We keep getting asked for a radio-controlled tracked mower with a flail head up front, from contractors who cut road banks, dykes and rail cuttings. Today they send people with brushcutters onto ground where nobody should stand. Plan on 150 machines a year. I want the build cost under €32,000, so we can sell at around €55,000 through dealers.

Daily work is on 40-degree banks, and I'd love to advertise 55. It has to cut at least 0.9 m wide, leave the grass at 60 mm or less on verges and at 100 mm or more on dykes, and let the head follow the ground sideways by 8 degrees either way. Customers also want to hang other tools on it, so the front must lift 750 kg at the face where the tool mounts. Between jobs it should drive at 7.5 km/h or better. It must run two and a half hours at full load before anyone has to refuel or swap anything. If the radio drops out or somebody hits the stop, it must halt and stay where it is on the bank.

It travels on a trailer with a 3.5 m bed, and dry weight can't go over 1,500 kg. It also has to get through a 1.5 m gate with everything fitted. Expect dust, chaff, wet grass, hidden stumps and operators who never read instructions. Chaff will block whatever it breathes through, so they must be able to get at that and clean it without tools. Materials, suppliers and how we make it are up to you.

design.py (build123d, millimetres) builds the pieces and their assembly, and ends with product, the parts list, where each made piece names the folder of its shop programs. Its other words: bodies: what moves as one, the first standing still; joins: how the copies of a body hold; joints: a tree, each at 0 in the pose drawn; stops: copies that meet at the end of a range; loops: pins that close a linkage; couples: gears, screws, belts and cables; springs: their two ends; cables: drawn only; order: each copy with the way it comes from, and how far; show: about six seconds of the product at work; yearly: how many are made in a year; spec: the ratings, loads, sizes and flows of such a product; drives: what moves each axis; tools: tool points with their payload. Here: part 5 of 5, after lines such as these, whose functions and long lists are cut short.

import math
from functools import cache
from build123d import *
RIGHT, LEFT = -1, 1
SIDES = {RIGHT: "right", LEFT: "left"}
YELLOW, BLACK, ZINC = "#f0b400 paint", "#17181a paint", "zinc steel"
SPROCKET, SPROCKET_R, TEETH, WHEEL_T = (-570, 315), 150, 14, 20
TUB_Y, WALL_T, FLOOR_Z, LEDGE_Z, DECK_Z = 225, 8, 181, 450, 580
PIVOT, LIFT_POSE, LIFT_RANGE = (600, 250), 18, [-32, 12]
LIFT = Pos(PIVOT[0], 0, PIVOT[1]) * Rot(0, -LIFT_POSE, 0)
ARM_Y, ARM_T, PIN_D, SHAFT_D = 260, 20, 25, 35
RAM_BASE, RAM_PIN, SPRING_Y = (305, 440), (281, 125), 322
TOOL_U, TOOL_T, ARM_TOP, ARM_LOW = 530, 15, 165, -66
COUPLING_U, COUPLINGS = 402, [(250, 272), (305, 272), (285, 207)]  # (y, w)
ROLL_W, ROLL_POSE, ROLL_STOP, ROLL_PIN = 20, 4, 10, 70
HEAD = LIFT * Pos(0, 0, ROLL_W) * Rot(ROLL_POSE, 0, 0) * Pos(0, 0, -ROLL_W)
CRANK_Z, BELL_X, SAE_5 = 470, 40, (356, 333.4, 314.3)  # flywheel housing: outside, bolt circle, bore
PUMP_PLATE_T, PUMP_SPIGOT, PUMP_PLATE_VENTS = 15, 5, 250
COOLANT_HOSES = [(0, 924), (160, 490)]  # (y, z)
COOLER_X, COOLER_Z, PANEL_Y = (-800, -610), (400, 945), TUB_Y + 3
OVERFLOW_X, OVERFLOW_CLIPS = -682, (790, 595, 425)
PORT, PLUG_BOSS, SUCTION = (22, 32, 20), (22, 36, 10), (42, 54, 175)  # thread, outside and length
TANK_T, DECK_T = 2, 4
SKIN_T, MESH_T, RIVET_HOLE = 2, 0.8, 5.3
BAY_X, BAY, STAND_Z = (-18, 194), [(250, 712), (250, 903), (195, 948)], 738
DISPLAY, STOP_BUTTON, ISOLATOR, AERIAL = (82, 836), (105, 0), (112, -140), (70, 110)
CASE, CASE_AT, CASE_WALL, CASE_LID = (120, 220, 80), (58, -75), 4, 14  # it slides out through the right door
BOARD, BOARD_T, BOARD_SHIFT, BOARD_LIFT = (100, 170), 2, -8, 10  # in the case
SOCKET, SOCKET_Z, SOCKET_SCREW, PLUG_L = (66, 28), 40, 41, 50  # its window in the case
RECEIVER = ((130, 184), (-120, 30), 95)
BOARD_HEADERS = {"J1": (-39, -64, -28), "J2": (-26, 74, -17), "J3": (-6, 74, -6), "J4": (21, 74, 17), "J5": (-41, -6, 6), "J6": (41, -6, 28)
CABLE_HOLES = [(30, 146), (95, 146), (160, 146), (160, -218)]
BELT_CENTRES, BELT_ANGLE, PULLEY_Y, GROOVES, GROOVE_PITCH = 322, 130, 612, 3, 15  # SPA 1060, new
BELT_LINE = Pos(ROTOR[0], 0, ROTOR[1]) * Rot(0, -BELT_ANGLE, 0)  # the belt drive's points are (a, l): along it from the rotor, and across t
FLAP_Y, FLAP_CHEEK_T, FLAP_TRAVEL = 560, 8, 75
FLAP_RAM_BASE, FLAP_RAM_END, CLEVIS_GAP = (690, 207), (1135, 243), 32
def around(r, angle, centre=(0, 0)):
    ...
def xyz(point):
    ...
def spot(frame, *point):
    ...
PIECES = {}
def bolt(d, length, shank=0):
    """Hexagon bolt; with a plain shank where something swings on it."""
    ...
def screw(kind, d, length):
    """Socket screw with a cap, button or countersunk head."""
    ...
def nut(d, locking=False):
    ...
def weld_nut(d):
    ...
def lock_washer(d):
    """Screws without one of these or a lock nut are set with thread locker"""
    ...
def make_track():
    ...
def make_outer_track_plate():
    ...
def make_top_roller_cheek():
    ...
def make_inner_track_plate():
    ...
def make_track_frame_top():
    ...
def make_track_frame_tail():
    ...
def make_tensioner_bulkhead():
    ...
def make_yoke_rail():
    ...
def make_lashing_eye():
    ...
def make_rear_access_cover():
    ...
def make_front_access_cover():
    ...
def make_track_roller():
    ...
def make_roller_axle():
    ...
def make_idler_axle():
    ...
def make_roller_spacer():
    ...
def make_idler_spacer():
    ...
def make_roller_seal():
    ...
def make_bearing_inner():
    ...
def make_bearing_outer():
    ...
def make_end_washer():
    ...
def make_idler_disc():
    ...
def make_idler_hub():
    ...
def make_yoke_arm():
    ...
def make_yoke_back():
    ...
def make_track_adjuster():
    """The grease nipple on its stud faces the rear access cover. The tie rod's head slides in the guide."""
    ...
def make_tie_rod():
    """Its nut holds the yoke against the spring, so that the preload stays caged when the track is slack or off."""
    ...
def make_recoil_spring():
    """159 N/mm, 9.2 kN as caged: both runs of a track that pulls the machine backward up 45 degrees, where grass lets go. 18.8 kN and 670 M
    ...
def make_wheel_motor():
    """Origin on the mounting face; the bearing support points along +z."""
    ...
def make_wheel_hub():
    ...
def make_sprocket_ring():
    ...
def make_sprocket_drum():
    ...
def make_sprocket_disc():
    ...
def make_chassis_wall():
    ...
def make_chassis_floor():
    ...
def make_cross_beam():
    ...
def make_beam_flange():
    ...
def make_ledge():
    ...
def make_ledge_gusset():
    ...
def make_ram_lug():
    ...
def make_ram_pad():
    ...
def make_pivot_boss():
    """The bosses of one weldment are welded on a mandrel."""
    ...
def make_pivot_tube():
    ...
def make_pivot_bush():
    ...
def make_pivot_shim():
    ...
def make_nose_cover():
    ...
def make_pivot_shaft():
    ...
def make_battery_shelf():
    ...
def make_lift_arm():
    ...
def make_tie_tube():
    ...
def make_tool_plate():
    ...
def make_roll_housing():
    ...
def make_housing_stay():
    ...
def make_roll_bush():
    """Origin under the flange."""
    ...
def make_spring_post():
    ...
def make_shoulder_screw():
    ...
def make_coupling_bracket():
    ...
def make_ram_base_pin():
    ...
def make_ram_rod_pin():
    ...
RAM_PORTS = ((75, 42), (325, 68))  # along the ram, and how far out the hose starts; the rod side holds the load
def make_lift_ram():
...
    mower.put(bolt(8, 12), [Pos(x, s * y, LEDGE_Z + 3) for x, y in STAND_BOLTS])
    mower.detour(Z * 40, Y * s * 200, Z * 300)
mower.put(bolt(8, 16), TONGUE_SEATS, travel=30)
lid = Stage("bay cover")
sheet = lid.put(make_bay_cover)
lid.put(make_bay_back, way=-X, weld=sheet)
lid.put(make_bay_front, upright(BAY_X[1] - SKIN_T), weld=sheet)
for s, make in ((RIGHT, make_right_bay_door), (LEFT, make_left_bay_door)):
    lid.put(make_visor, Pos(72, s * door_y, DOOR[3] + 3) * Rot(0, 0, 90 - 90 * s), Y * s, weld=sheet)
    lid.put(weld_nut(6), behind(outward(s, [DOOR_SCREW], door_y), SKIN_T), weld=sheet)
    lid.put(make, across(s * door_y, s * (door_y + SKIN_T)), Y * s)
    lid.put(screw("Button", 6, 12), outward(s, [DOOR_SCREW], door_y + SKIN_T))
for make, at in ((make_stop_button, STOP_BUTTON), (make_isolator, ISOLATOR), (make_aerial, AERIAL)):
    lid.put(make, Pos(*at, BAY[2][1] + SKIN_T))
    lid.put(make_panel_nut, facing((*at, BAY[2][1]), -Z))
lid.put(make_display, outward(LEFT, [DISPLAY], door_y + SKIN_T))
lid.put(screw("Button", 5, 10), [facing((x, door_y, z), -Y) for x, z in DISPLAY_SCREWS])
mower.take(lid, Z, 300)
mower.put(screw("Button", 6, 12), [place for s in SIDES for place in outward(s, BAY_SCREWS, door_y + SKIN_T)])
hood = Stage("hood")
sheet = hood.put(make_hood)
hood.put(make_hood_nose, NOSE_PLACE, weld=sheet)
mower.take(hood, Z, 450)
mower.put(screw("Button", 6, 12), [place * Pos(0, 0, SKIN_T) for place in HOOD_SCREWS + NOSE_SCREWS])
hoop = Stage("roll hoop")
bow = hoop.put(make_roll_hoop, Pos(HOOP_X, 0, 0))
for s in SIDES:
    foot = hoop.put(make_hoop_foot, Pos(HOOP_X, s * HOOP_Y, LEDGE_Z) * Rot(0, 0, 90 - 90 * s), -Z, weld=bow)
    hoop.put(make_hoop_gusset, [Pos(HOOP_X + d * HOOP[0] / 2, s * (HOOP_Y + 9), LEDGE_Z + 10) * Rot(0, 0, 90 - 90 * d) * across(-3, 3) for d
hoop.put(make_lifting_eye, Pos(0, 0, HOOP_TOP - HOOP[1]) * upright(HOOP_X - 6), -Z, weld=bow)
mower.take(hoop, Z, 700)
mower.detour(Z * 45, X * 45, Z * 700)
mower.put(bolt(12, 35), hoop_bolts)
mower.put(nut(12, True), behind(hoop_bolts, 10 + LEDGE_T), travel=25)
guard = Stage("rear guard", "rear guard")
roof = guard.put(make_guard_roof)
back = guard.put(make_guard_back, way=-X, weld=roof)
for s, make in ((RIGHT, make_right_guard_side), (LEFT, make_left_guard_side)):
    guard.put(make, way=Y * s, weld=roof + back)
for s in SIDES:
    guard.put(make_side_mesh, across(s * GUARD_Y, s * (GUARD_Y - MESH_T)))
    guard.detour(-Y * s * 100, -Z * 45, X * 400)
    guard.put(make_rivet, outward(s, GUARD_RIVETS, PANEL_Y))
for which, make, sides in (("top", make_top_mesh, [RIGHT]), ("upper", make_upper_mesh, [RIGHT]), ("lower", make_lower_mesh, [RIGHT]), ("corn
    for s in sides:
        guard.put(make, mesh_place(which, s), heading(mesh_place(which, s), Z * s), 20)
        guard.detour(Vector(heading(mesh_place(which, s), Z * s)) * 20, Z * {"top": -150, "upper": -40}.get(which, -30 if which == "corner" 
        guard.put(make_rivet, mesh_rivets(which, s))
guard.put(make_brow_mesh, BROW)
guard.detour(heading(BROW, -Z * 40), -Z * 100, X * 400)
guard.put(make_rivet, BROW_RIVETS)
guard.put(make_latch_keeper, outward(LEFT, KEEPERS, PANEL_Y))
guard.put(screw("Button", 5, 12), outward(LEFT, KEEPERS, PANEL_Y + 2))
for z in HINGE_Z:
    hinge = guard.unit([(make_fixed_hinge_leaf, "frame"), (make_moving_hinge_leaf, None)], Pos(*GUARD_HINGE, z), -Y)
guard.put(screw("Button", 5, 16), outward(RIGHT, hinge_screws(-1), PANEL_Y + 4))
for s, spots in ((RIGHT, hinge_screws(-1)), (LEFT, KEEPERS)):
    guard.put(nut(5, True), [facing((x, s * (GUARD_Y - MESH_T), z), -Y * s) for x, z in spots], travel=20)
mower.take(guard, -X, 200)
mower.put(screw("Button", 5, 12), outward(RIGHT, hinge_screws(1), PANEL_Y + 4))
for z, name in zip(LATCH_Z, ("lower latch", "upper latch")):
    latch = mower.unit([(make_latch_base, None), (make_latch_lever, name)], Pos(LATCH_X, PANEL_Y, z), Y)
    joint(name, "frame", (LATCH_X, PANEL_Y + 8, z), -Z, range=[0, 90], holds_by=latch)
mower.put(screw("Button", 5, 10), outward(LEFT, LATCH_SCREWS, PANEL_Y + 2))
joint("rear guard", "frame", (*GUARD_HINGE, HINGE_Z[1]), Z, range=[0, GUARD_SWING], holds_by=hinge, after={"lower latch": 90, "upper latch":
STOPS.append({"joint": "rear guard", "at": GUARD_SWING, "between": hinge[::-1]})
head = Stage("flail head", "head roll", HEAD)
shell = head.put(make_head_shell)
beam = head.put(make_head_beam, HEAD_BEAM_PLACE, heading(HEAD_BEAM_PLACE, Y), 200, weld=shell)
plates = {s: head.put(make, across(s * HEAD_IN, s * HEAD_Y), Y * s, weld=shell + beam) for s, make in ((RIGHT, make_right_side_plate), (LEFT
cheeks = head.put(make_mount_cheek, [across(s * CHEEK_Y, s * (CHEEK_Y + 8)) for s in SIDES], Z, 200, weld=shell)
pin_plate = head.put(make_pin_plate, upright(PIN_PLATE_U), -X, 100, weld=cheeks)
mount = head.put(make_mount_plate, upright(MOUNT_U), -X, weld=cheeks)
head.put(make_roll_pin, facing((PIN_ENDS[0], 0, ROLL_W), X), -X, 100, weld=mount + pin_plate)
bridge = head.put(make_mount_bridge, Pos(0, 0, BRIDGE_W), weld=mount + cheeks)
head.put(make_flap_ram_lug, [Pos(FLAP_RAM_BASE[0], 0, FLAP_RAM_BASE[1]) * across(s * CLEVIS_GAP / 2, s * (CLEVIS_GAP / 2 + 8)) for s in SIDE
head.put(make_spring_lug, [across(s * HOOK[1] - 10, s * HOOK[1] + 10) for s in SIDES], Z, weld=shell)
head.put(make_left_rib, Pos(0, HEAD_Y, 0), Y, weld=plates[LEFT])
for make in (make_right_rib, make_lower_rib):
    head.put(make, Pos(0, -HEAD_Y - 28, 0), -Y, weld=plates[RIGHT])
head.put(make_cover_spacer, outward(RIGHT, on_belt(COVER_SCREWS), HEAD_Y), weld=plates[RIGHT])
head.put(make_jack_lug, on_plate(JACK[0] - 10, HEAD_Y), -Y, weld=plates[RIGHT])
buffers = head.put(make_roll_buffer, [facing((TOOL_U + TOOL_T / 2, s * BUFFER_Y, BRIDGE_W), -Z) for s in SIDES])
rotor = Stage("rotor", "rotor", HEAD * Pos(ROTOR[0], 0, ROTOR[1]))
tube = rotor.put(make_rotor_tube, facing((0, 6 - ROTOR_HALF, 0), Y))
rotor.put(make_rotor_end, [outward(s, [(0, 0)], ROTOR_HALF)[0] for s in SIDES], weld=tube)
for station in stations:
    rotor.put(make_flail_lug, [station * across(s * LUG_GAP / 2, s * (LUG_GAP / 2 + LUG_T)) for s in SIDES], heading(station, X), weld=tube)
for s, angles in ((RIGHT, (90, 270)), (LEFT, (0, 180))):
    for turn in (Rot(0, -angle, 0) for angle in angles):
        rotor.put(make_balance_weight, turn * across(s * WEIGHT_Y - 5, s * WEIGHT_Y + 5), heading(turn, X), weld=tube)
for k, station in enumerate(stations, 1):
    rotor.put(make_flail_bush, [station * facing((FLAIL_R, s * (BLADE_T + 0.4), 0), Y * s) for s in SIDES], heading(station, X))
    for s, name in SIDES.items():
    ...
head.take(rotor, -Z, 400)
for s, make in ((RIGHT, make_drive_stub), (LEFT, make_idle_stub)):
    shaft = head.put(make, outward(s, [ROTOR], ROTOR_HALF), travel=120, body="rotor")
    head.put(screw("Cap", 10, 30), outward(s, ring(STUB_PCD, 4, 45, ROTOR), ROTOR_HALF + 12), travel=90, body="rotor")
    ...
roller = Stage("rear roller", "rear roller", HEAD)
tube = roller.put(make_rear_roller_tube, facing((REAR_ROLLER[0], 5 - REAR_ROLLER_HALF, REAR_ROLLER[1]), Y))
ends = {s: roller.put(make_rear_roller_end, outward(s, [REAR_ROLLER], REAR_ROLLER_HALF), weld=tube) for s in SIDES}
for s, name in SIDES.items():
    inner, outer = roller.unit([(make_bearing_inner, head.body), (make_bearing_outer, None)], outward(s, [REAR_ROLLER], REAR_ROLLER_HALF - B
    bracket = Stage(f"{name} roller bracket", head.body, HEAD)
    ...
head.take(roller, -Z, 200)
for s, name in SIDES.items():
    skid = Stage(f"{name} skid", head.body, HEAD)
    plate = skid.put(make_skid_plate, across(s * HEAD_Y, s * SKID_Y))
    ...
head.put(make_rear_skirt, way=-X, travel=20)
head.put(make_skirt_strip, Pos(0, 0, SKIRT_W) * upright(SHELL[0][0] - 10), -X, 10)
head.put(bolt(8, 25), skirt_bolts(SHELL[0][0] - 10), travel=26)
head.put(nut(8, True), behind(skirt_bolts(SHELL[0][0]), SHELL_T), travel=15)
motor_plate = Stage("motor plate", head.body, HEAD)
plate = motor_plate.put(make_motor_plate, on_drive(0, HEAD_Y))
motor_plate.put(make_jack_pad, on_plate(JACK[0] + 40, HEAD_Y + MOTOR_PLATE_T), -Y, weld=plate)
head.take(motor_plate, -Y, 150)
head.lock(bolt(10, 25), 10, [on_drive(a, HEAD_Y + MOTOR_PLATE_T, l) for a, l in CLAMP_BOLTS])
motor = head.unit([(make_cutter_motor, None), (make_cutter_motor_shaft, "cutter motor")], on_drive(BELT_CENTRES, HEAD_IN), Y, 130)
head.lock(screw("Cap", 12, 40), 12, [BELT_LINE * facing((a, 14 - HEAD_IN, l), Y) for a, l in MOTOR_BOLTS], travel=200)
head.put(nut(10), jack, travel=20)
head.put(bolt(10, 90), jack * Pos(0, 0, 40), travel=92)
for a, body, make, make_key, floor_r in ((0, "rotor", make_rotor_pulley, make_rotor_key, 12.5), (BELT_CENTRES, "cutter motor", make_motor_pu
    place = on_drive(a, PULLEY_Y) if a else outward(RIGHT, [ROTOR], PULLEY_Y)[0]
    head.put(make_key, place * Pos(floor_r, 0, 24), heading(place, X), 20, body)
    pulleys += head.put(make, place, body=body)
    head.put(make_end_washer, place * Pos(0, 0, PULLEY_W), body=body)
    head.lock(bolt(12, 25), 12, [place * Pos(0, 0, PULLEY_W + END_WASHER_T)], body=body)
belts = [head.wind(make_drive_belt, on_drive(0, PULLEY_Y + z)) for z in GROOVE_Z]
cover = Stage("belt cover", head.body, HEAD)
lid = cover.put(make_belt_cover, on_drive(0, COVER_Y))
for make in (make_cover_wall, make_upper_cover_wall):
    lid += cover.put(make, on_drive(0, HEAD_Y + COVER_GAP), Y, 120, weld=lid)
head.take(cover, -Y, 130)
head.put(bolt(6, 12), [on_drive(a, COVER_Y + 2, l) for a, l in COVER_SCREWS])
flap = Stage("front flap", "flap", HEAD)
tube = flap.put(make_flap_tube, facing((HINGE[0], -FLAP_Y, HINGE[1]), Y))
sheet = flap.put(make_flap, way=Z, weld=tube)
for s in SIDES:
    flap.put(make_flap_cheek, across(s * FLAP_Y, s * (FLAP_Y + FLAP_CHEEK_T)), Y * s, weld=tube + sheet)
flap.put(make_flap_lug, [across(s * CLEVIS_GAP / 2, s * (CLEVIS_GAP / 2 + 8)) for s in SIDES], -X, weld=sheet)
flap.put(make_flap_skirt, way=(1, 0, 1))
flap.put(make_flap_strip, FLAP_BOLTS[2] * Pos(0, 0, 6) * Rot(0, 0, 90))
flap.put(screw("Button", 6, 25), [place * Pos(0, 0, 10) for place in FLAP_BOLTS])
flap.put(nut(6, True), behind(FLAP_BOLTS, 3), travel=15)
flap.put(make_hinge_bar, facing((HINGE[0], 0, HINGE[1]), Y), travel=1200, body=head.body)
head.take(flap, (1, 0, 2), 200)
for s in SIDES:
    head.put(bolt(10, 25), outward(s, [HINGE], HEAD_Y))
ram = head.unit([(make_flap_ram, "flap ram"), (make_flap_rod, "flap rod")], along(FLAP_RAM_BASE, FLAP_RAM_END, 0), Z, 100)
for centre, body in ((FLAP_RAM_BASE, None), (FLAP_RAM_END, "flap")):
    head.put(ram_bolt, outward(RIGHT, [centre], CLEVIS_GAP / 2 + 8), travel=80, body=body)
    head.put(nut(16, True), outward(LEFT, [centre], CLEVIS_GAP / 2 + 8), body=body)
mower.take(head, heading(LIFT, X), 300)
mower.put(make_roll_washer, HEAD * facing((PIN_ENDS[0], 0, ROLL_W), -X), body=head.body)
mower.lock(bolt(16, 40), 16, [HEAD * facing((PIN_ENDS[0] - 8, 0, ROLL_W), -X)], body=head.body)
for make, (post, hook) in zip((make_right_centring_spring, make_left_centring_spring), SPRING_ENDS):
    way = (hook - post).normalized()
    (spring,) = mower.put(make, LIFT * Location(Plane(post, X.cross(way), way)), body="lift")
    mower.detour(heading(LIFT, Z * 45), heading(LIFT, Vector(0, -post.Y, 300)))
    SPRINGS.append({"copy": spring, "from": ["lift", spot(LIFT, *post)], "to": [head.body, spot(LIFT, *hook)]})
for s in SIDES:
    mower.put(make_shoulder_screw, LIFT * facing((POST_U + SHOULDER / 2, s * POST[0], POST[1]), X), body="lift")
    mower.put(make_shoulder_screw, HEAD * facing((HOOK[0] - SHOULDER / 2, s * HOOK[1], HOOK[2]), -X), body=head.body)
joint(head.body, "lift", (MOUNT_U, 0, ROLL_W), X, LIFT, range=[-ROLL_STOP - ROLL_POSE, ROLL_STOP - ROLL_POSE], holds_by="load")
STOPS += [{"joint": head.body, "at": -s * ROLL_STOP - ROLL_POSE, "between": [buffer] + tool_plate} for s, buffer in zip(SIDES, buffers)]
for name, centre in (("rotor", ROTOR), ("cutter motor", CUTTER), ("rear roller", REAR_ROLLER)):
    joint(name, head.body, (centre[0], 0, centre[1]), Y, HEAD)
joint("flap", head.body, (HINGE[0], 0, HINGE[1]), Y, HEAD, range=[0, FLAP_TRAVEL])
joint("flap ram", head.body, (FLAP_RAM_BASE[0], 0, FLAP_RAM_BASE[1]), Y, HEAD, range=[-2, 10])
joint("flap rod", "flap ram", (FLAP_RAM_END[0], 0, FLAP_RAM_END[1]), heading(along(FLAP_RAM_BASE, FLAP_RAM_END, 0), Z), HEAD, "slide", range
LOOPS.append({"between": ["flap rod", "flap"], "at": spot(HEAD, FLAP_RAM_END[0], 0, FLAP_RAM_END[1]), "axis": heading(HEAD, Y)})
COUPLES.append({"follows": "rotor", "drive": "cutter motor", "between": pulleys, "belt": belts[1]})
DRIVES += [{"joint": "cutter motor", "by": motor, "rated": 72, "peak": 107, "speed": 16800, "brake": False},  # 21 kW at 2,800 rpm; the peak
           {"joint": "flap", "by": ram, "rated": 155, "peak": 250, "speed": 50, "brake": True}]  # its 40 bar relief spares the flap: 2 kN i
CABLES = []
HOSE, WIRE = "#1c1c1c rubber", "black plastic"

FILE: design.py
def run(d, finish, *points):
    """A hose or cable through points: (x, y, z) on the chassis, or (body, (x, y, z))."""
    points = [(p[0], Vector(p[1])) if isinstance(p[0] if isinstance(p, tuple) else 0, str) else ("frame", Vector(p)) for p in points]
    legs = [(b[1] - a[1]).normalized() for a, b in zip(points, points[1:])]
    ways = [legs[0], *[(a + b).normalized() for a, b in zip(legs, legs[1:])], legs[-1]]
    CABLES.append({"d": d, "finish": finish, "through": [[body, xyz(at), xyz(way)] for (body, at), way in zip(points, ways)]})


def ferrule(d, end, toward, length=40):
    """The bright sleeve on a hose's end."""
    (body, a), b = end, Vector(toward[1])
    run(d + 6, ZINC, end, (body, Vector(a) + (b - Vector(a)).normalized() * length))


on_lift = lambda *point: ("lift", spot(LIFT, *point))
on_head = lambda *point: ("head roll", spot(HEAD, *point))
ahead = lambda s, k, u: on_lift(COUPLING_U + u, s * COUPLINGS[k][0], COUPLINGS[k][1])
motor_port = lambda y, out: on_head(*spot(BELT_LINE, BELT_CENTRES + 84 + out, y, 0))
tail = lambda port, more=0: spot(port, 0, 0, PORT[2] + TAIL_L + more)
way = lambda k, s, dx, dy, z: (HOSE_WAYS[2 * k].position.X + dx, s * (HOSE_WAYS[2 * k + 1].position.Y + dy), z)

# The hoses to the couplings lie in a loop beside each lift ram. The cutter's are 820 and 855 mm long, and need 755 with the lift right down
LOOP = [(345, 245, 517), (362, 330, 522), (450, 378, 512), (560, 338, 558), (655, 290, 632), (735, 274, 626)]
loop = lambda s, out, up: [(x, s * (y + out), z + up) if k > 1 else (x - out, s * y, z + up) for k, (x, y, z) in enumerate(LOOP)]
for s, d in ((RIGHT, 72), (LEFT, 44)):
    run(d, "#232323 rubber", *loop(s, 0, 0)[1:])  # the bundle's sleeve

# Cutter: feed, return and case drain, and all three again in loops on the head
for k, (x, out) in enumerate(((415, -14), (382, 14))):
    run(26, HOSE, (x, -80, 508), (x - 14, -150, 516), *loop(RIGHT, out, 6), ahead(RIGHT, k, -105), ahead(RIGHT, k, -55))
run(16, HOSE, tail(OIL_PORTS[3]), tail(OIL_PORTS[3], 30), (700, -50, 716), (735, -112, 692), (744, -124, 645), way(0, RIGHT, 12, 12, 585), way(0, RIGHT, 0, 20, 552), (660, -192, 520), (520, -196, 500), (403, -186, 494),
    (335, -198, 499), (299, -248, 512), (309, -296, 508), *loop(RIGHT, 0, -18)[1:], ahead(RIGHT, 2, -105), ahead(RIGHT, 2, -55))
for k, (d, port, reach) in enumerate(((26, -448, 0), (26, -480, 30), (16, -512, 70))):
    run(d, HOSE, ahead(RIGHT, k, 192), ahead(RIGHT, k, 240), on_head(800 + reach, -270 - 55 * k, 290 - 22 * k), on_head(880 + reach, -330 - 55 * k, 370 - 30 * k),
        on_head(790 + reach / 2, port + 30, 455 - 12 * k), on_head(680, port, 420), motor_port(port, 45), motor_port(port, 0))
    ferrule(d, motor_port(port, 0), motor_port(port, 45), 45)

for s, sizes in ((RIGHT, (26, 26, 16)), (LEFT, (12, 12, 12))):
    for k, d in enumerate(sizes):
        ferrule(d, ahead(s, k, -55), ahead(s, k, -105), 45)

# Flap ram, on the left, and a free return for other tools
flap_ram = HEAD * along(FLAP_RAM_BASE, FLAP_RAM_END, 0)
on_flap_ram = lambda *point: ("flap ram", spot(flap_ram, *point))
for k, (out, up) in enumerate(((-8, 5), (8, 5), (0, -9))):
    run(12, HOSE, (750, 50 - 20 * k, 608), (782 + 8 * k, 58 - 12 * k, 608), way(1, LEFT, 7 * k - 7, 8 - 10 * k, 575), (778, 96 - 10 * k, 546 - 5 * k), (690, 168 + 13 * k, 522 - 4 * k), (540, 172 + 13 * k, 516), (390, 180 + 13 * k, 522),
        *loop(LEFT, out, up), ahead(LEFT, k, -105), ahead(LEFT, k, -55))
for k, z in enumerate((312, 62)):
    run(12, HOSE, ahead(LEFT, k, 192), ahead(LEFT, k, 250), on_head(840 - 130 * k, 230 - 20 * k, 300 + 25 * k), on_flap_ram(110, 60, z), on_flap_ram(75, 4, z), on_flap_ram(32, 0, z))
    ferrule(12, on_flap_ram(32, 0, z), on_flap_ram(75, 0, z), 30)

for s, name in SIDES.items():
    # Lift ram: base side and rod side
    ram, body = along(RAM_BASE, ram_end, s * ARM_Y), f"{name} lift ram"
    for k, (z, end) in enumerate(RAM_PORTS):
        top, lean = spot(ram, end, 0, z), 1 - 2 * k
        run(12, HOSE, (690 + 20 * k, s * 68, 610), (694 + 20 * k, s * 96, 606), way(0, s, 16 * k - 18, 0, 570), (684, s * 150, 540 - 12 * k), (590, s * 192, 540 - 14 * k), (top[0] + 95 * lean, s * 232, 528 - 8 * k),
            (body, (top[0] + 22 * lean, s * 258, top[2] + 46)), (body, spot(ram, end + 20, 0, z)), (body, top))
        ferrule(12, (body, top), (body, spot(ram, end + 20, 0, z)), 24)
    # Wheel motor: two main lines, the brake line from the valve block, and the case drain to the pump's case
    for k, (d, z, port) in enumerate(((22, 402, 290), (22, 428, 322), (10, 448, 348))):
        x = PUMP_X[s == LEFT]
        start = [(x - 15 + 45 * k, s * 80, 440), (x - 30 + 45 * k, s * 140, 440)] if k < 2 else [(734, s * 68, 600), (736, s * 92, 598), way(0, s, 12, -8, 566), (722, s * 146, 512), (560, s * 190, 470), (250, s * 198, 462)]
        run(d, HOSE, *start, (70, s * 198, z), (-120, s * 198, z - 8), (-280, s * 170, port + 20), (-372 - 8 * k, s * 222, port + 4), (-405, s * 305, port), (SPROCKET[0] + 98, s * 333, port))
    run(10, HOSE, (PUMP_X[0] - 40, s * 80, 420), (76, s * 108, 412), (68, s * 172, 398), (20, s * 192, 380), (-45, s * 190, 340), (-120, s * 175, 330), (-300, s * 150, 300), (-430, s * 200, 300), (-470, s * 262, 305), (SPROCKET[0] + 70, s * 275, 305))

# Oil tank, cooler, fuel and coolant. The suction hose has a bore of 32 mm: 1 m/s for the charge and gear pumps together
run(42, HOSE, SUCTION_END, (*SUCTION_END[:2], 560), (SUCTION_END[0] - 30, -152, 500), (545, -150, 472), (502, -105, CRANK_Z), (498, -48, CRANK_Z))
run(12, HOSE, (495, 0, 520), (520, -20, 550), (700, -40, 545), way(1, RIGHT, -5, -10, 560), way(1, RIGHT, -3, -10, 600), (750, -40, 612))
# The charge pump's 25 bar feed the valve that releases the brakes
run(10, HOSE, (474, 0, 520), (474, 0, 545), (484, -10, 563), (517, -37, 568), (620, -59, 560), (740, -70, 548), way(1, RIGHT, -9, 6, 561), way(1, RIGHT, 11, -1, 589), (798, -47, 616), (772, -32, 627), (750, -20, 628))
# The pumps' cases drain through the cooler to the tank, in return hose with a wire helix and a bore of 16 mm
run(24, HOSE, (412, 80, 470), (412, 131, 470), (391, 174, 475), (347, 200, 484), (195, 184, 487), (40, 203, 469), (-100, 201, 463), (-250, 186, 423), (-450, 169, 370), (-600, 115, 325), (-680, 93, 332), (-724, 84, 366),
    (-742, 80, 415), (-742, 80, 455))
run(24, HOSE, (-742, -80, 455), (-742, -80, 415), (-724, -84, 366), (-680, -93, 332), (-600, -115, 335), (-450, -158, 372), (-250, -167, 420), (-110, -198, 465), (0, -225, 470), (61, -232, 488), (100, -228, 545),
    (116, -214, 604), (150, -194, 644), (207, -186, 653), (270, -189, 656), (440, -192, 686), (582, -186, 698), (666, -183, 691), (702, -155, 701), (710, -110, 714), (689, -75, 720), tail(OIL_PORTS[2], 31), tail(OIL_PORTS[2]))
run(12, HOSE, (704, 58, DECK_Z + 60), (704, 58, 700), tail(OIL_PORTS[1], 40), tail(OIL_PORTS[1]))
run(46, HOSE, spot(FILLER_OUTLET, 0, 0, 0), spot(FILLER_OUTLET, 0, 0, 40), (20, 204, 552), (78, 186, 536), (108, 152, 495), spot(FUEL_PORTS[0], 0, 0, 70), spot(FUEL_PORTS[0], 0, 0, 35))
run(12, HOSE, tail(FUEL_PORTS[1]), tail(FUEL_PORTS[1], 50), (118, -160, 590), (113, -174, 630), (92, -188, 640))
# The pickup in the fuel tank: 260 mm of soft hose with a weighted strainer, let in through the feed port once the tank is welded
run(12, HOSE, spot(FUEL_PORTS[1], 0, 0, PORT[2] - INNER_BARB), (100, -150, 300), (116, -128, 228), (140, -96, 202), (152, -80, 198))
run(18, ZINC, (152, -80, 198), (182, -40, 198))
run(12, HOSE, (40, -178, 640), (20, -120, 670), (-22, 60, 680), (-35, 140, 680), (-90, 168, 675), (-180, 170, 650), (-262, 160, 640))
run(12, HOSE, (-262, 175, 610), (-180, 195, 615), (-20, 150, 640), (80, 60, 640), (120, -120, 590), tail(FUEL_PORTS[2], 60), tail(FUEL_PORTS[2]))
run(12, HOSE, tail(FUEL_PORTS[3]), tail(FUEL_PORTS[3], 70), (184, -118, 596), (184, 60, 620), (184, 170, 640), (208, 188, 656), (232, 194, 700), spot(FUEL_BREATHER, 0, -70, 20), spot(FUEL_BREATHER, 0, -30, 20))
for (y, z), x in zip(COOLANT_HOSES, (-468, -475)):
    run(32, HOSE, (-615, y, z), (x, y, z))
run(8, "#77797b rubber", (-670, -138, 954), (-676, -200, 964), (-680, -236, 950), (OVERFLOW_X, -236, 900), *[(OVERFLOW_X, -PANEL_Y - 5.5, z) for z in (*OVERFLOW_CLIPS, 395)])  # overflow

# Battery and power box
post = lambda s, up: spot(BATTERY_POSTS[s], 20, 0, up)
guide = lambda s, x, dy=0: (x, s * (160 + dy), DECK_Z - DECK_T - 25)
under_lid = lambda at: (*at, BAY[2][1] + SKIN_T - 38)
RED = "#b01818 plastic"
run(10, RED, post(RIGHT, 30), (605, -102, 530), (590, -124, 552), (480, -160, 556), guide(RIGHT, 360, 6), guide(RIGHT, 320, 6), (230, -185, 553), (175, -215, 590), (160, -218, 700), (160, -218, 800), (135, -175, 875), under_lid(ISOLATOR))
run(8, RED, post(RIGHT, 20), (612, -92, 528), (592, -110, 556), (480, -146, 556), guide(RIGHT, 360, -6), guide(RIGHT, 320, -6), (200, -150, 562), (110, -150, 660), (-10, -150, 700), (-100, -205, 662), (-260, -200, 645), (-335, -172, 622))  # alternator
run(10, RED, under_lid((ISOLATOR[0] - 6, ISOLATOR[1])), (104, -100, 870), (104, 100, 856), (101, 146, 790), (99, 146, 720), (95, 140, 680), (95, 170, 660))
run(10, RED, (0, 200, 680), (-28, 175, 690), (-30, 100, 695), (-30, 0, 695), (-30, -150, 670), (-70, -170, 630))
run(5, RED, (0, 200, 655), (-20, 170, 668), (-18, 100, 680), (-18, 0, 680), (-20, -140, 650), (-70, -170, 608))  # starter relay to solenoid
run(10, WIRE, post(LEFT, 12), (605, 102, 515), (590, 130, 545), (480, 155, 551), guide(LEFT, 360), guide(LEFT, 320), (200, 150, 565), (100, 130, 590), (BELL_X + PUMP_PLATE_T, 110, 570))
run(7, WIRE, (BELL_X + PUMP_PLATE_T, 90, 600), (80, 110, 610), (75, 150, 625), (70, 170, 625))  # engine to earth bar
run(8, "tinned copper", (-365, 115, 460), (-365, 165, 470), (-365, 215, 490), (-365, 265, 478), (-365, 280, LEDGE_Z))  # engine to chassis

# Controller: short tails from the board's headers to the socket, and from the plug one cable for each unit and each coil
in_case = lambda *point: spot(CASE_PLACE, *point)
for x, y, pin in BOARD_HEADERS.values():
    run(6, WIRE, in_case(x, y + BOARD_SHIFT, BOARD_LIFT + BOARD_T), in_case(x, y + BOARD_SHIFT, 36), in_case(pin, min(y + 40, 78), 48), in_case(pin, CASE[1] / 2 - 16, SOCKET_Z))
plug = lambda x, z: [in_case(x, CASE[1] / 2 + PLUG_L + more, SOCKET_Z + z) for more in (0, 18)]
down = lambda at: [(*at, STAND_Z + z) for z in (16, -30)]
receiver = (sum(RECEIVER[0]) / 2, RECEIVER[1][1], STAND_Z + 50)
run(8, WIRE, *plug(-26, 10), *down((32, 150)), (50, 170, 700))
run(7, WIRE, *plug(-14, 10), *down((24, 142)), (-20, 130, 700), (-120, 125, 680), (-180, 115, 660))  # engine sensors
run(5, WIRE, *plug(-4, 10), (66, 120, 830), (92, 50, 880), under_lid(STOP_BUTTON))
run(5, WIRE, *plug(6, 10), (74, 170, 820), (DISPLAY[0], BAY[0][0] - 12, DISPLAY[1]))
run(6, WIRE, *plug(16, 10), (112, 122, 794), (152, 90, 790), receiver)
run(4, WIRE, *plug(26, 10), (130, 128, 782), *down((160, 146)), (172, 150, 600), (240, 130, 500), (325, 148, 460), spot(FUEL_PORTS[4], 0, 0, PORT[2] + 18))
run(3, WIRE, (receiver[0], 0, STAND_Z + RECEIVER[2]), (146, 30, 872), (84, 100, 884), under_lid(AERIAL))
loads = [(-262, 150, 590), (-262, 140, 670), (20, 170, 640), *[(x, s * 92, CRANK_Z + 76) for x in PUMP_X for s in SIDES], *[(x, s * 95, DECK_Z + 81) for x in (632, 680, 728) for s in SIDES]]
for k, (x, y, z) in enumerate(loads):
    hole, s = around(11, 60 * k, CABLE_HOLES[(k > 2) + (k > 8)]), math.copysign(1, y)
    path = [*plug(4 * k - 28, -8 * (k % 2)), *down(hole)]
    if k < 2:
        path += [(-30, 150, 668 - 8 * k), (-200, y + 6, z)]
    elif 2 < k < 9:
        path += [(hole[0] + 15, y + 25 * s, 640 - 5 * k), (min(x - 30, 190), y + 35 * s, 560), (x, y + 22 * s, z + 2)]
    elif k > 8:
        up, (out, low) = 5 * (k - 11.5), around(13, 240 + 30 * ((k - 9) // 2))  # they lie under the hose that shares their grommet
        path += [(178, s * (172 + out), 644 + low), (208, s * (186 + out), 650 + low), (260, s * (186 + out), 650 + low), (590, s * 180, 660 + up), (x - 8, s * 125, z)]
    run(4, WIRE, *path, (x, y, z))


if __name__ == "__main__":
    assembly = Compound(children=[
        *copies(make_track),  # Track
        *copies(make_outer_track_plate),  # Outer track plate
        *copies(make_top_roller_cheek),  # Top roller cheek
        *copies(make_inner_track_plate),  # Inner track plate
        *copies(make_track_frame_top),  # Track frame top
        *copies(make_track_frame_tail),  # Track frame tail
        *copies(make_tensioner_bulkhead),  # Tensioner bulkhead
        *copies(make_yoke_rail),  # Yoke rail
        *copies(make_lashing_eye),  # Lashing eye
        *copies(make_rear_access_cover),  # Rear access cover
        *copies(make_front_access_cover),  # Front access cover
        *copies(make_track_roller),  # Track roller
        *copies(make_roller_axle),  # Roller axle
        *copies(make_idler_axle),  # Idler axle
        *copies(make_roller_spacer),  # Roller spacer
        *copies(make_idler_spacer),  # Idler spacer
        *copies(make_roller_seal),  # Roller seal
        *copies(make_bearing_inner),  # Bearing inner
        *copies(make_bearing_outer),  # Bearing outer
        *copies(make_end_washer),  # End washer
        *copies(make_idler_disc),  # Idler disc
        *copies(make_idler_hub),  # Idler hub
        *copies(make_yoke_arm),  # Yoke arm
        *copies(make_yoke_back),  # Yoke back
        *copies(make_track_adjuster),  # Track adjuster
        *copies(make_tie_rod),  # Tie rod
        *copies(make_recoil_spring),  # Recoil spring
        *copies(make_wheel_motor),  # Wheel motor
        *copies(make_wheel_hub),  # Wheel hub
        *copies(make_sprocket_ring),  # Sprocket ring
        *copies(make_sprocket_drum),  # Sprocket drum
        *copies(make_sprocket_disc),  # Sprocket disc
        *copies(make_chassis_wall),  # Chassis wall
        *copies(make_chassis_floor),  # Chassis floor
        *copies(make_cross_beam),  # Cross beam
        *copies(make_beam_flange),  # Beam flange
        *copies(make_ledge),  # Ledge
        *copies(make_ledge_gusset),  # Ledge gusset
        *copies(make_ram_lug),  # Ram lug
        *copies(make_ram_pad),  # Ram pad
        *copies(make_pivot_boss),  # Pivot boss
        *copies(make_pivot_tube),  # Pivot tube
        *copies(make_pivot_bush),  # Pivot bush
        *copies(make_pivot_shim),  # Pivot shim
        *copies(make_nose_cover),  # Nose cover
        *copies(make_pivot_shaft),  # Pivot shaft
        *copies(make_battery_shelf),  # Battery shelf
        *copies(make_lift_arm),  # Lift arm
        *copies(make_tie_tube),  # Tie tube
        *copies(make_tool_plate),  # Tool plate
        *copies(make_roll_housing),  # Roll housing
        *copies(make_housing_stay),  # Housing stay
        *copies(make_roll_bush),  # Roll bush
        *copies(make_spring_post),  # Spring post
        *copies(make_shoulder_screw),  # Shoulder screw
        *copies(make_coupling_bracket),  # Coupling bracket
        *copies(make_ram_base_pin),  # Ram base pin
        *copies(make_ram_rod_pin),  # Ram rod pin
        *copies(make_lift_ram),  # Lift ram
        *copies(make_lift_rod),  # Lift rod
        *copies(make_float_spring),  # Float spring
        *copies(make_float_chain),  # Float chain
        *copies(make_dust_cap),  # Dust cap
        *copies(make_cutter_coupling),  # Cutter coupling
        *copies(make_service_coupling),  # Service coupling
        *copies(make_engine),  # Engine
        *copies(make_crankshaft),  # Crankshaft
        *copies(make_fan),  # Fan
        *copies(make_alternator_pulley),  # Alternator pulley
        *copies(make_fan_belt),  # Fan belt
        *copies(make_engine_mount),  # Engine mount
        *copies(make_flywheel_coupling),  # Flywheel coupling
        *copies(make_pump_plate),  # Pump plate
        *copies(make_pump_stool),  # Pump stool
        *copies(make_pump_stack),  # Pump stack
        *copies(make_pump_shaft),  # Pump shaft
        *copies(make_fuel_tank_shell),  # Fuel tank shell
        *copies(make_fuel_tank_trough),  # Fuel tank trough
        *copies(make_oil_tank_shell),  # Oil tank shell
        *copies(make_oil_tank_trough),  # Oil tank trough
        *copies(make_tank_baffle),  # Tank baffle
        *copies(make_tank_foot),  # Tank foot
        *copies(make_tank_port),  # Tank port
        *copies(make_plug_boss),  # Plug boss
        *copies(make_suction_pipe),  # Suction pipe
        *copies(make_fuel_tail),  # Fuel tail
        *copies(make_oil_union),  # Oil union
        *copies(make_suction_elbow),  # Suction elbow
        *copies(make_drain_plug),  # Drain plug
        *copies(make_sight_glass),  # Sight glass
        *copies(make_fuel_breather),  # Fuel breather
        *copies(make_filler_spigot),  # Filler spigot
        *copies(make_sender_boss),  # Sender boss
        *copies(make_fuel_sender),  # Fuel sender
        *copies(make_fuel_filler),  # Fuel filler
        *copies(make_filler_neck),  # Filler neck
        *copies(make_filler_cap),  # Filler cap
        *copies(make_valve_block),  # Valve block
        *copies(make_fuel_filter),  # Fuel filter
        *copies(make_fuse_box),  # Fuse box
        *copies(make_oil_cooler),  # Oil cooler
        *copies(make_radiator),  # Radiator
        *copies(make_right_cooler_panel),  # Right cooler panel
        *copies(make_hose_clip),  # Hose clip
        *copies(make_left_cooler_panel),  # Left cooler panel
        *copies(make_cooler_lid),  # Cooler lid
        *copies(make_fan_cowl),  # Fan cowl
        *copies(make_fan_ring),  # Fan ring
        *copies(make_fan_shroud),  # Fan shroud
        *copies(make_shroud_back),  # Shroud back
        *copies(make_fan_guard),  # Fan guard
        *copies(make_silencer),  # Silencer
        *copies(make_silencer_shield),  # Silencer shield
        *copies(make_tail_pipe),  # Tail pipe
        *copies(make_exhaust_clamp),  # Exhaust clamp
        *copies(make_air_cleaner),  # Air cleaner
        *copies(make_upper_engine_guard),  # Upper engine guard
        *copies(make_lower_engine_guard),  # Lower engine guard
        *copies(make_left_engine_guard),  # Left engine guard
        *copies(make_right_guard_side),  # Right guard side
        *copies(make_left_guard_side),  # Left guard side
        *copies(make_guard_roof),  # Guard roof
        *copies(make_guard_back),  # Guard back
        *copies(make_side_mesh),  # Side mesh
        *copies(make_top_mesh),  # Top mesh
        *copies(make_upper_mesh),  # Upper mesh
        *copies(make_lower_mesh),  # Lower mesh
        *copies(make_corner_mesh),  # Corner mesh
        *copies(make_brow_mesh),  # Brow mesh
        *copies(make_rivet),  # Rivet
        *copies(make_fixed_hinge_leaf),  # Fixed hinge leaf
        *copies(make_moving_hinge_leaf),  # Moving hinge leaf
        *copies(make_latch_base),  # Latch base
        *copies(make_latch_lever),  # Latch lever
        *copies(make_latch_keeper),  # Latch keeper
        *copies(make_roll_hoop),  # Roll hoop
        *copies(make_hoop_foot),  # Hoop foot
        *copies(make_hoop_gusset),  # Hoop gusset
        *copies(make_lifting_eye),  # Lifting eye
        *copies(make_hood),  # Hood
        *copies(make_hood_nose),  # Hood nose
        *copies(make_hose_grommet),  # Hose grommet
        *copies(make_cable_grommet),  # Cable grommet
        *copies(make_cable_guide),  # Cable guide
        *copies(make_deck),  # Deck
        *copies(make_bulkhead),  # Bulkhead
        *copies(make_bay_stand),  # Bay stand
        *copies(make_stand_shelf),  # Stand shelf
        *copies(make_bay_cover),  # Bay cover
        *copies(make_right_bay_door),  # Right bay door
        *copies(make_left_bay_door),  # Left bay door
        *copies(make_bay_back),  # Bay back
        *copies(make_bay_front),  # Bay front
        *copies(make_visor),  # Visor
        *copies(make_stop_button),  # Stop button
        *copies(make_isolator),  # Isolator
        *copies(make_aerial),  # Aerial
        *copies(make_panel_nut),  # Panel nut
        *copies(make_display),  # Display
        *copies(make_receiver),  # Receiver
        *copies(make_controller_case),  # Controller case
        *copies(make_controller_lid),  # Controller lid
        *copies(make_controller_plug),  # Controller plug
        *copies(make_control_board),  # Control board
        *copies(make_battery),  # Battery
        *copies(make_plus_terminal),  # Plus terminal
        *copies(make_minus_terminal),  # Minus terminal
        *copies(make_battery_strap),  # Battery strap
        *copies(make_left_side_plate),  # Left side plate
        *copies(make_right_side_plate),  # Right side plate
        *copies(make_head_shell),  # Head shell
        *copies(make_head_beam),  # Head beam
        *copies(make_mount_plate),  # Mount plate
        *copies(make_mount_cheek),  # Mount cheek
        *copies(make_mount_bridge),  # Mount bridge
        *copies(make_roll_pin),  # Roll pin
        *copies(make_pin_plate),  # Pin plate
        *copies(make_roll_washer),  # Roll washer
        *copies(make_roll_buffer),  # Roll buffer
        *copies(make_spring_lug),  # Spring lug
        *copies(make_right_centring_spring),  # Right centring spring
        *copies(make_left_centring_spring),  # Left centring spring
        *copies(make_left_rib),  # Left rib
        *copies(make_right_rib),  # Right rib
        *copies(make_lower_rib),  # Lower rib
        *copies(make_skid_plate),  # Skid plate
        *copies(make_skid_sole),  # Skid sole
        *copies(make_skid_rib),  # Skid rib
        *copies(make_rear_skirt),  # Rear skirt
        *copies(make_skirt_strip),  # Skirt strip
        *copies(make_rotor_tube),  # Rotor tube
        *copies(make_rotor_end),  # Rotor end
        *copies(make_balance_weight),  # Balance weight
        *copies(make_flail_lug),  # Flail lug
        *copies(make_flail_blade),  # Flail blade
        *copies(make_flail_bush),  # Flail bush
        *copies(make_idle_stub),  # Idle stub
        *copies(make_drive_stub),  # Drive stub
        *copies(make_rotor_key),  # Rotor key
        *copies(make_key),  # Motor key
        *copies(make_bearing_housing),  # Bearing housing
        *copies(make_grease_nipple),  # Grease nipple
        *copies(make_housing_shim),  # Housing shim
        *copies(make_rotor_bearing_inner),  # Rotor bearing inner
        *copies(make_rotor_bearing_outer),  # Rotor bearing outer
        *copies(make_shaft_seal),  # Shaft seal
        *copies(make_inner_seal),  # Inner seal
        *copies(make_end_cap),  # End cap
        *copies(make_rotor_pulley),  # Rotor pulley
        *copies(make_motor_pulley),  # Motor pulley
        *copies(make_drive_belt),  # Drive belt
        *copies(make_cutter_motor),  # Cutter motor
        *copies(make_cutter_motor_shaft),  # Cutter motor shaft
        *copies(make_motor_plate),  # Motor plate
        *copies(make_jack_lug),  # Jack lug
        *copies(make_jack_pad),  # Jack pad
        *copies(make_cover_spacer),  # Cover spacer
        *copies(make_belt_cover),  # Belt cover
        *copies(make_cover_wall),  # Cover wall
        *copies(make_upper_cover_wall),  # Upper cover wall
        *copies(make_rear_roller_tube),  # Rear roller tube
        *copies(make_rear_roller_end),  # Rear roller end
        *copies(make_roller_bracket),  # Roller bracket
        *copies(make_roller_stub),  # Roller stub
        *copies(make_flap),  # Flap
        *copies(make_flap_tube),  # Flap tube
        *copies(make_flap_cheek),  # Flap cheek
        *copies(make_hinge_bar),  # Hinge bar
        *copies(make_flap_lug),  # Flap lug
        *copies(make_flap_ram_lug),  # Flap ram lug
        *copies(make_flap_skirt),  # Flap skirt
        *copies(make_flap_strip),  # Flap strip
        *copies(make_flap_ram),  # Flap ram
        *copies(make_flap_rod),  # Flap rod
        *copies(flail_bolt),  # Pivot bolt M12x65
        *copies(ram_bolt),  # Pivot bolt M16x70
        *copies(weld_nut(8)),  # Weld nut M8
        *copies(bolt(12, 25)),  # Bolt M12x25
        *copies(lock_washer(12)),  # Lock washer M12
        *copies(nut(16, True)),  # Lock nut M16
        *copies(screw("Countersunk", 12, 30)),  # Countersunk screw M12x30
        *copies(bolt(12, 30)),  # Bolt M12x30
        *copies(bolt(12, 35)),  # Bolt M12x35
        *copies(bolt(8, 12)),  # Bolt M8x12
        *copies(screw("Cap", 12, 30)),  # Cap screw M12x30
        *copies(nut(14)),  # Nut M14
        *copies(nut(10, True)),  # Lock nut M10
        *copies(bolt(8, 16)),  # Bolt M8x16
        *copies(bolt(8, 20)),  # Bolt M8x20
        *copies(bolt(8, 25)),  # Bolt M8x25
        *copies(bolt(10, 30)),  # Bolt M10x30
        *copies(bolt(10, 25)),  # Bolt M10x25
        *copies(weld_nut(6)),  # Weld nut M6
        *copies(weld_nut(5)),  # Weld nut M5
        *copies(screw("Button", 5, 6)),  # Button screw M5x6
        *copies(bolt(6, 16)),  # Bolt M6x16
        *copies(bolt(6, 12)),  # Bolt M6x12
        *copies(screw("Button", 6, 12)),  # Button screw M6x12
        *copies(bolt(10, 20)),  # Bolt M10x20
        *copies(bolt(8, 10)),  # Bolt M8x10
        *copies(screw("Cap", 3, 8)),  # Cap screw M3x8
        *copies(screw("Button", 5, 12)),  # Button screw M5x12
        *copies(screw("Cap", 5, 25)),  # Cap screw M5x25
        *copies(screw("Button", 5, 10)),  # Button screw M5x10
        *copies(nut(12, True)),  # Lock nut M12
        *copies(screw("Button", 5, 16)),  # Button screw M5x16
        *copies(nut(5, True)),  # Lock nut M5
        *copies(screw("Cap", 10, 30)),  # Cap screw M10x30
        *copies(screw("Cap", 10, 25)),  # Cap screw M10x25
        *copies(nut(8, True)),  # Lock nut M8
        *copies(lock_washer(10)),  # Lock washer M10
        *copies(screw("Cap", 12, 40)),  # Cap screw M12x40
        *copies(nut(10)),  # Nut M10
        *copies(bolt(10, 90)),  # Bolt M10x90
        *copies(screw("Button", 6, 25)),  # Button screw M6x25
        *copies(nut(6, True)),  # Lock nut M6
        *copies(bolt(16, 40)),  # Bolt M16x40
        *copies(lock_washer(16)),  # Lock washer M16
    ])

level = {"head roll": -ROLL_POSE}
mow = {**level, "cutter motor": -2160, "crankshaft": 1440, "right sprocket": 360, "left sprocket": 360}

product = {
    "name": "Radio-controlled tracked slope mower with flail head",
    "yearly": 150,
    "pieces": PIECES,
    "bodies": BODIES,
    "joins": JOINS,
    "joints": JOINTS,
    "stops": STOPS,
    "loops": LOOPS,
    "couples": COUPLES,
    "springs": SPRINGS,
    "drives": DRIVES,
    "tools": [{"on": "Tool plate-1", "at": spot(LIFT, TOOL_U + TOOL_T, 0, ROLL_W), "payload_kg": 750}],
    "cables": CABLES,
    "order": ORDER + mower.steps,
    "show": [{"move": level, "seconds": 0.4},
             {"move": {"lift": -19.2, "flap": FLAP_TRAVEL, "crankshaft": 360, "cutter motor": -360, **level}, "seconds": 1.4},
             {"move": mow, "seconds": 2.4, "steady": True},
             {"move": {"lift": LIFT_RANGE[1], "flap": 0, "cutter motor": -2520, **level}, "seconds": 1.4},
             {"move": {"right sprocket": 500, "left sprocket": 220, "lift": 0, "head roll": 0}, "seconds": 1.2}],
    "spec": {"grams": 1310000, "volts": 12,
             "loads": [{"on": "Tool plate-1", "newtons": 7360, "way": [0, 0, -1]}, {"joint": "rotor", "newton_metres": 120}],
             "flows": [{"of": fluid, "bar": 0.3, "in": spot(inlet, 0, 0, 10), "out": spot(outlet, 0, 0, 10), "bore": bore}
                       for fluid, inlets, outlet, bore in (("diesel", FUEL_PORTS[:1] + FUEL_PORTS[2:3], FUEL_PORTS[1], 6), ("oil", OIL_PORTS[1:], OIL_OUTLET, 12)) for inlet in inlets]},
}
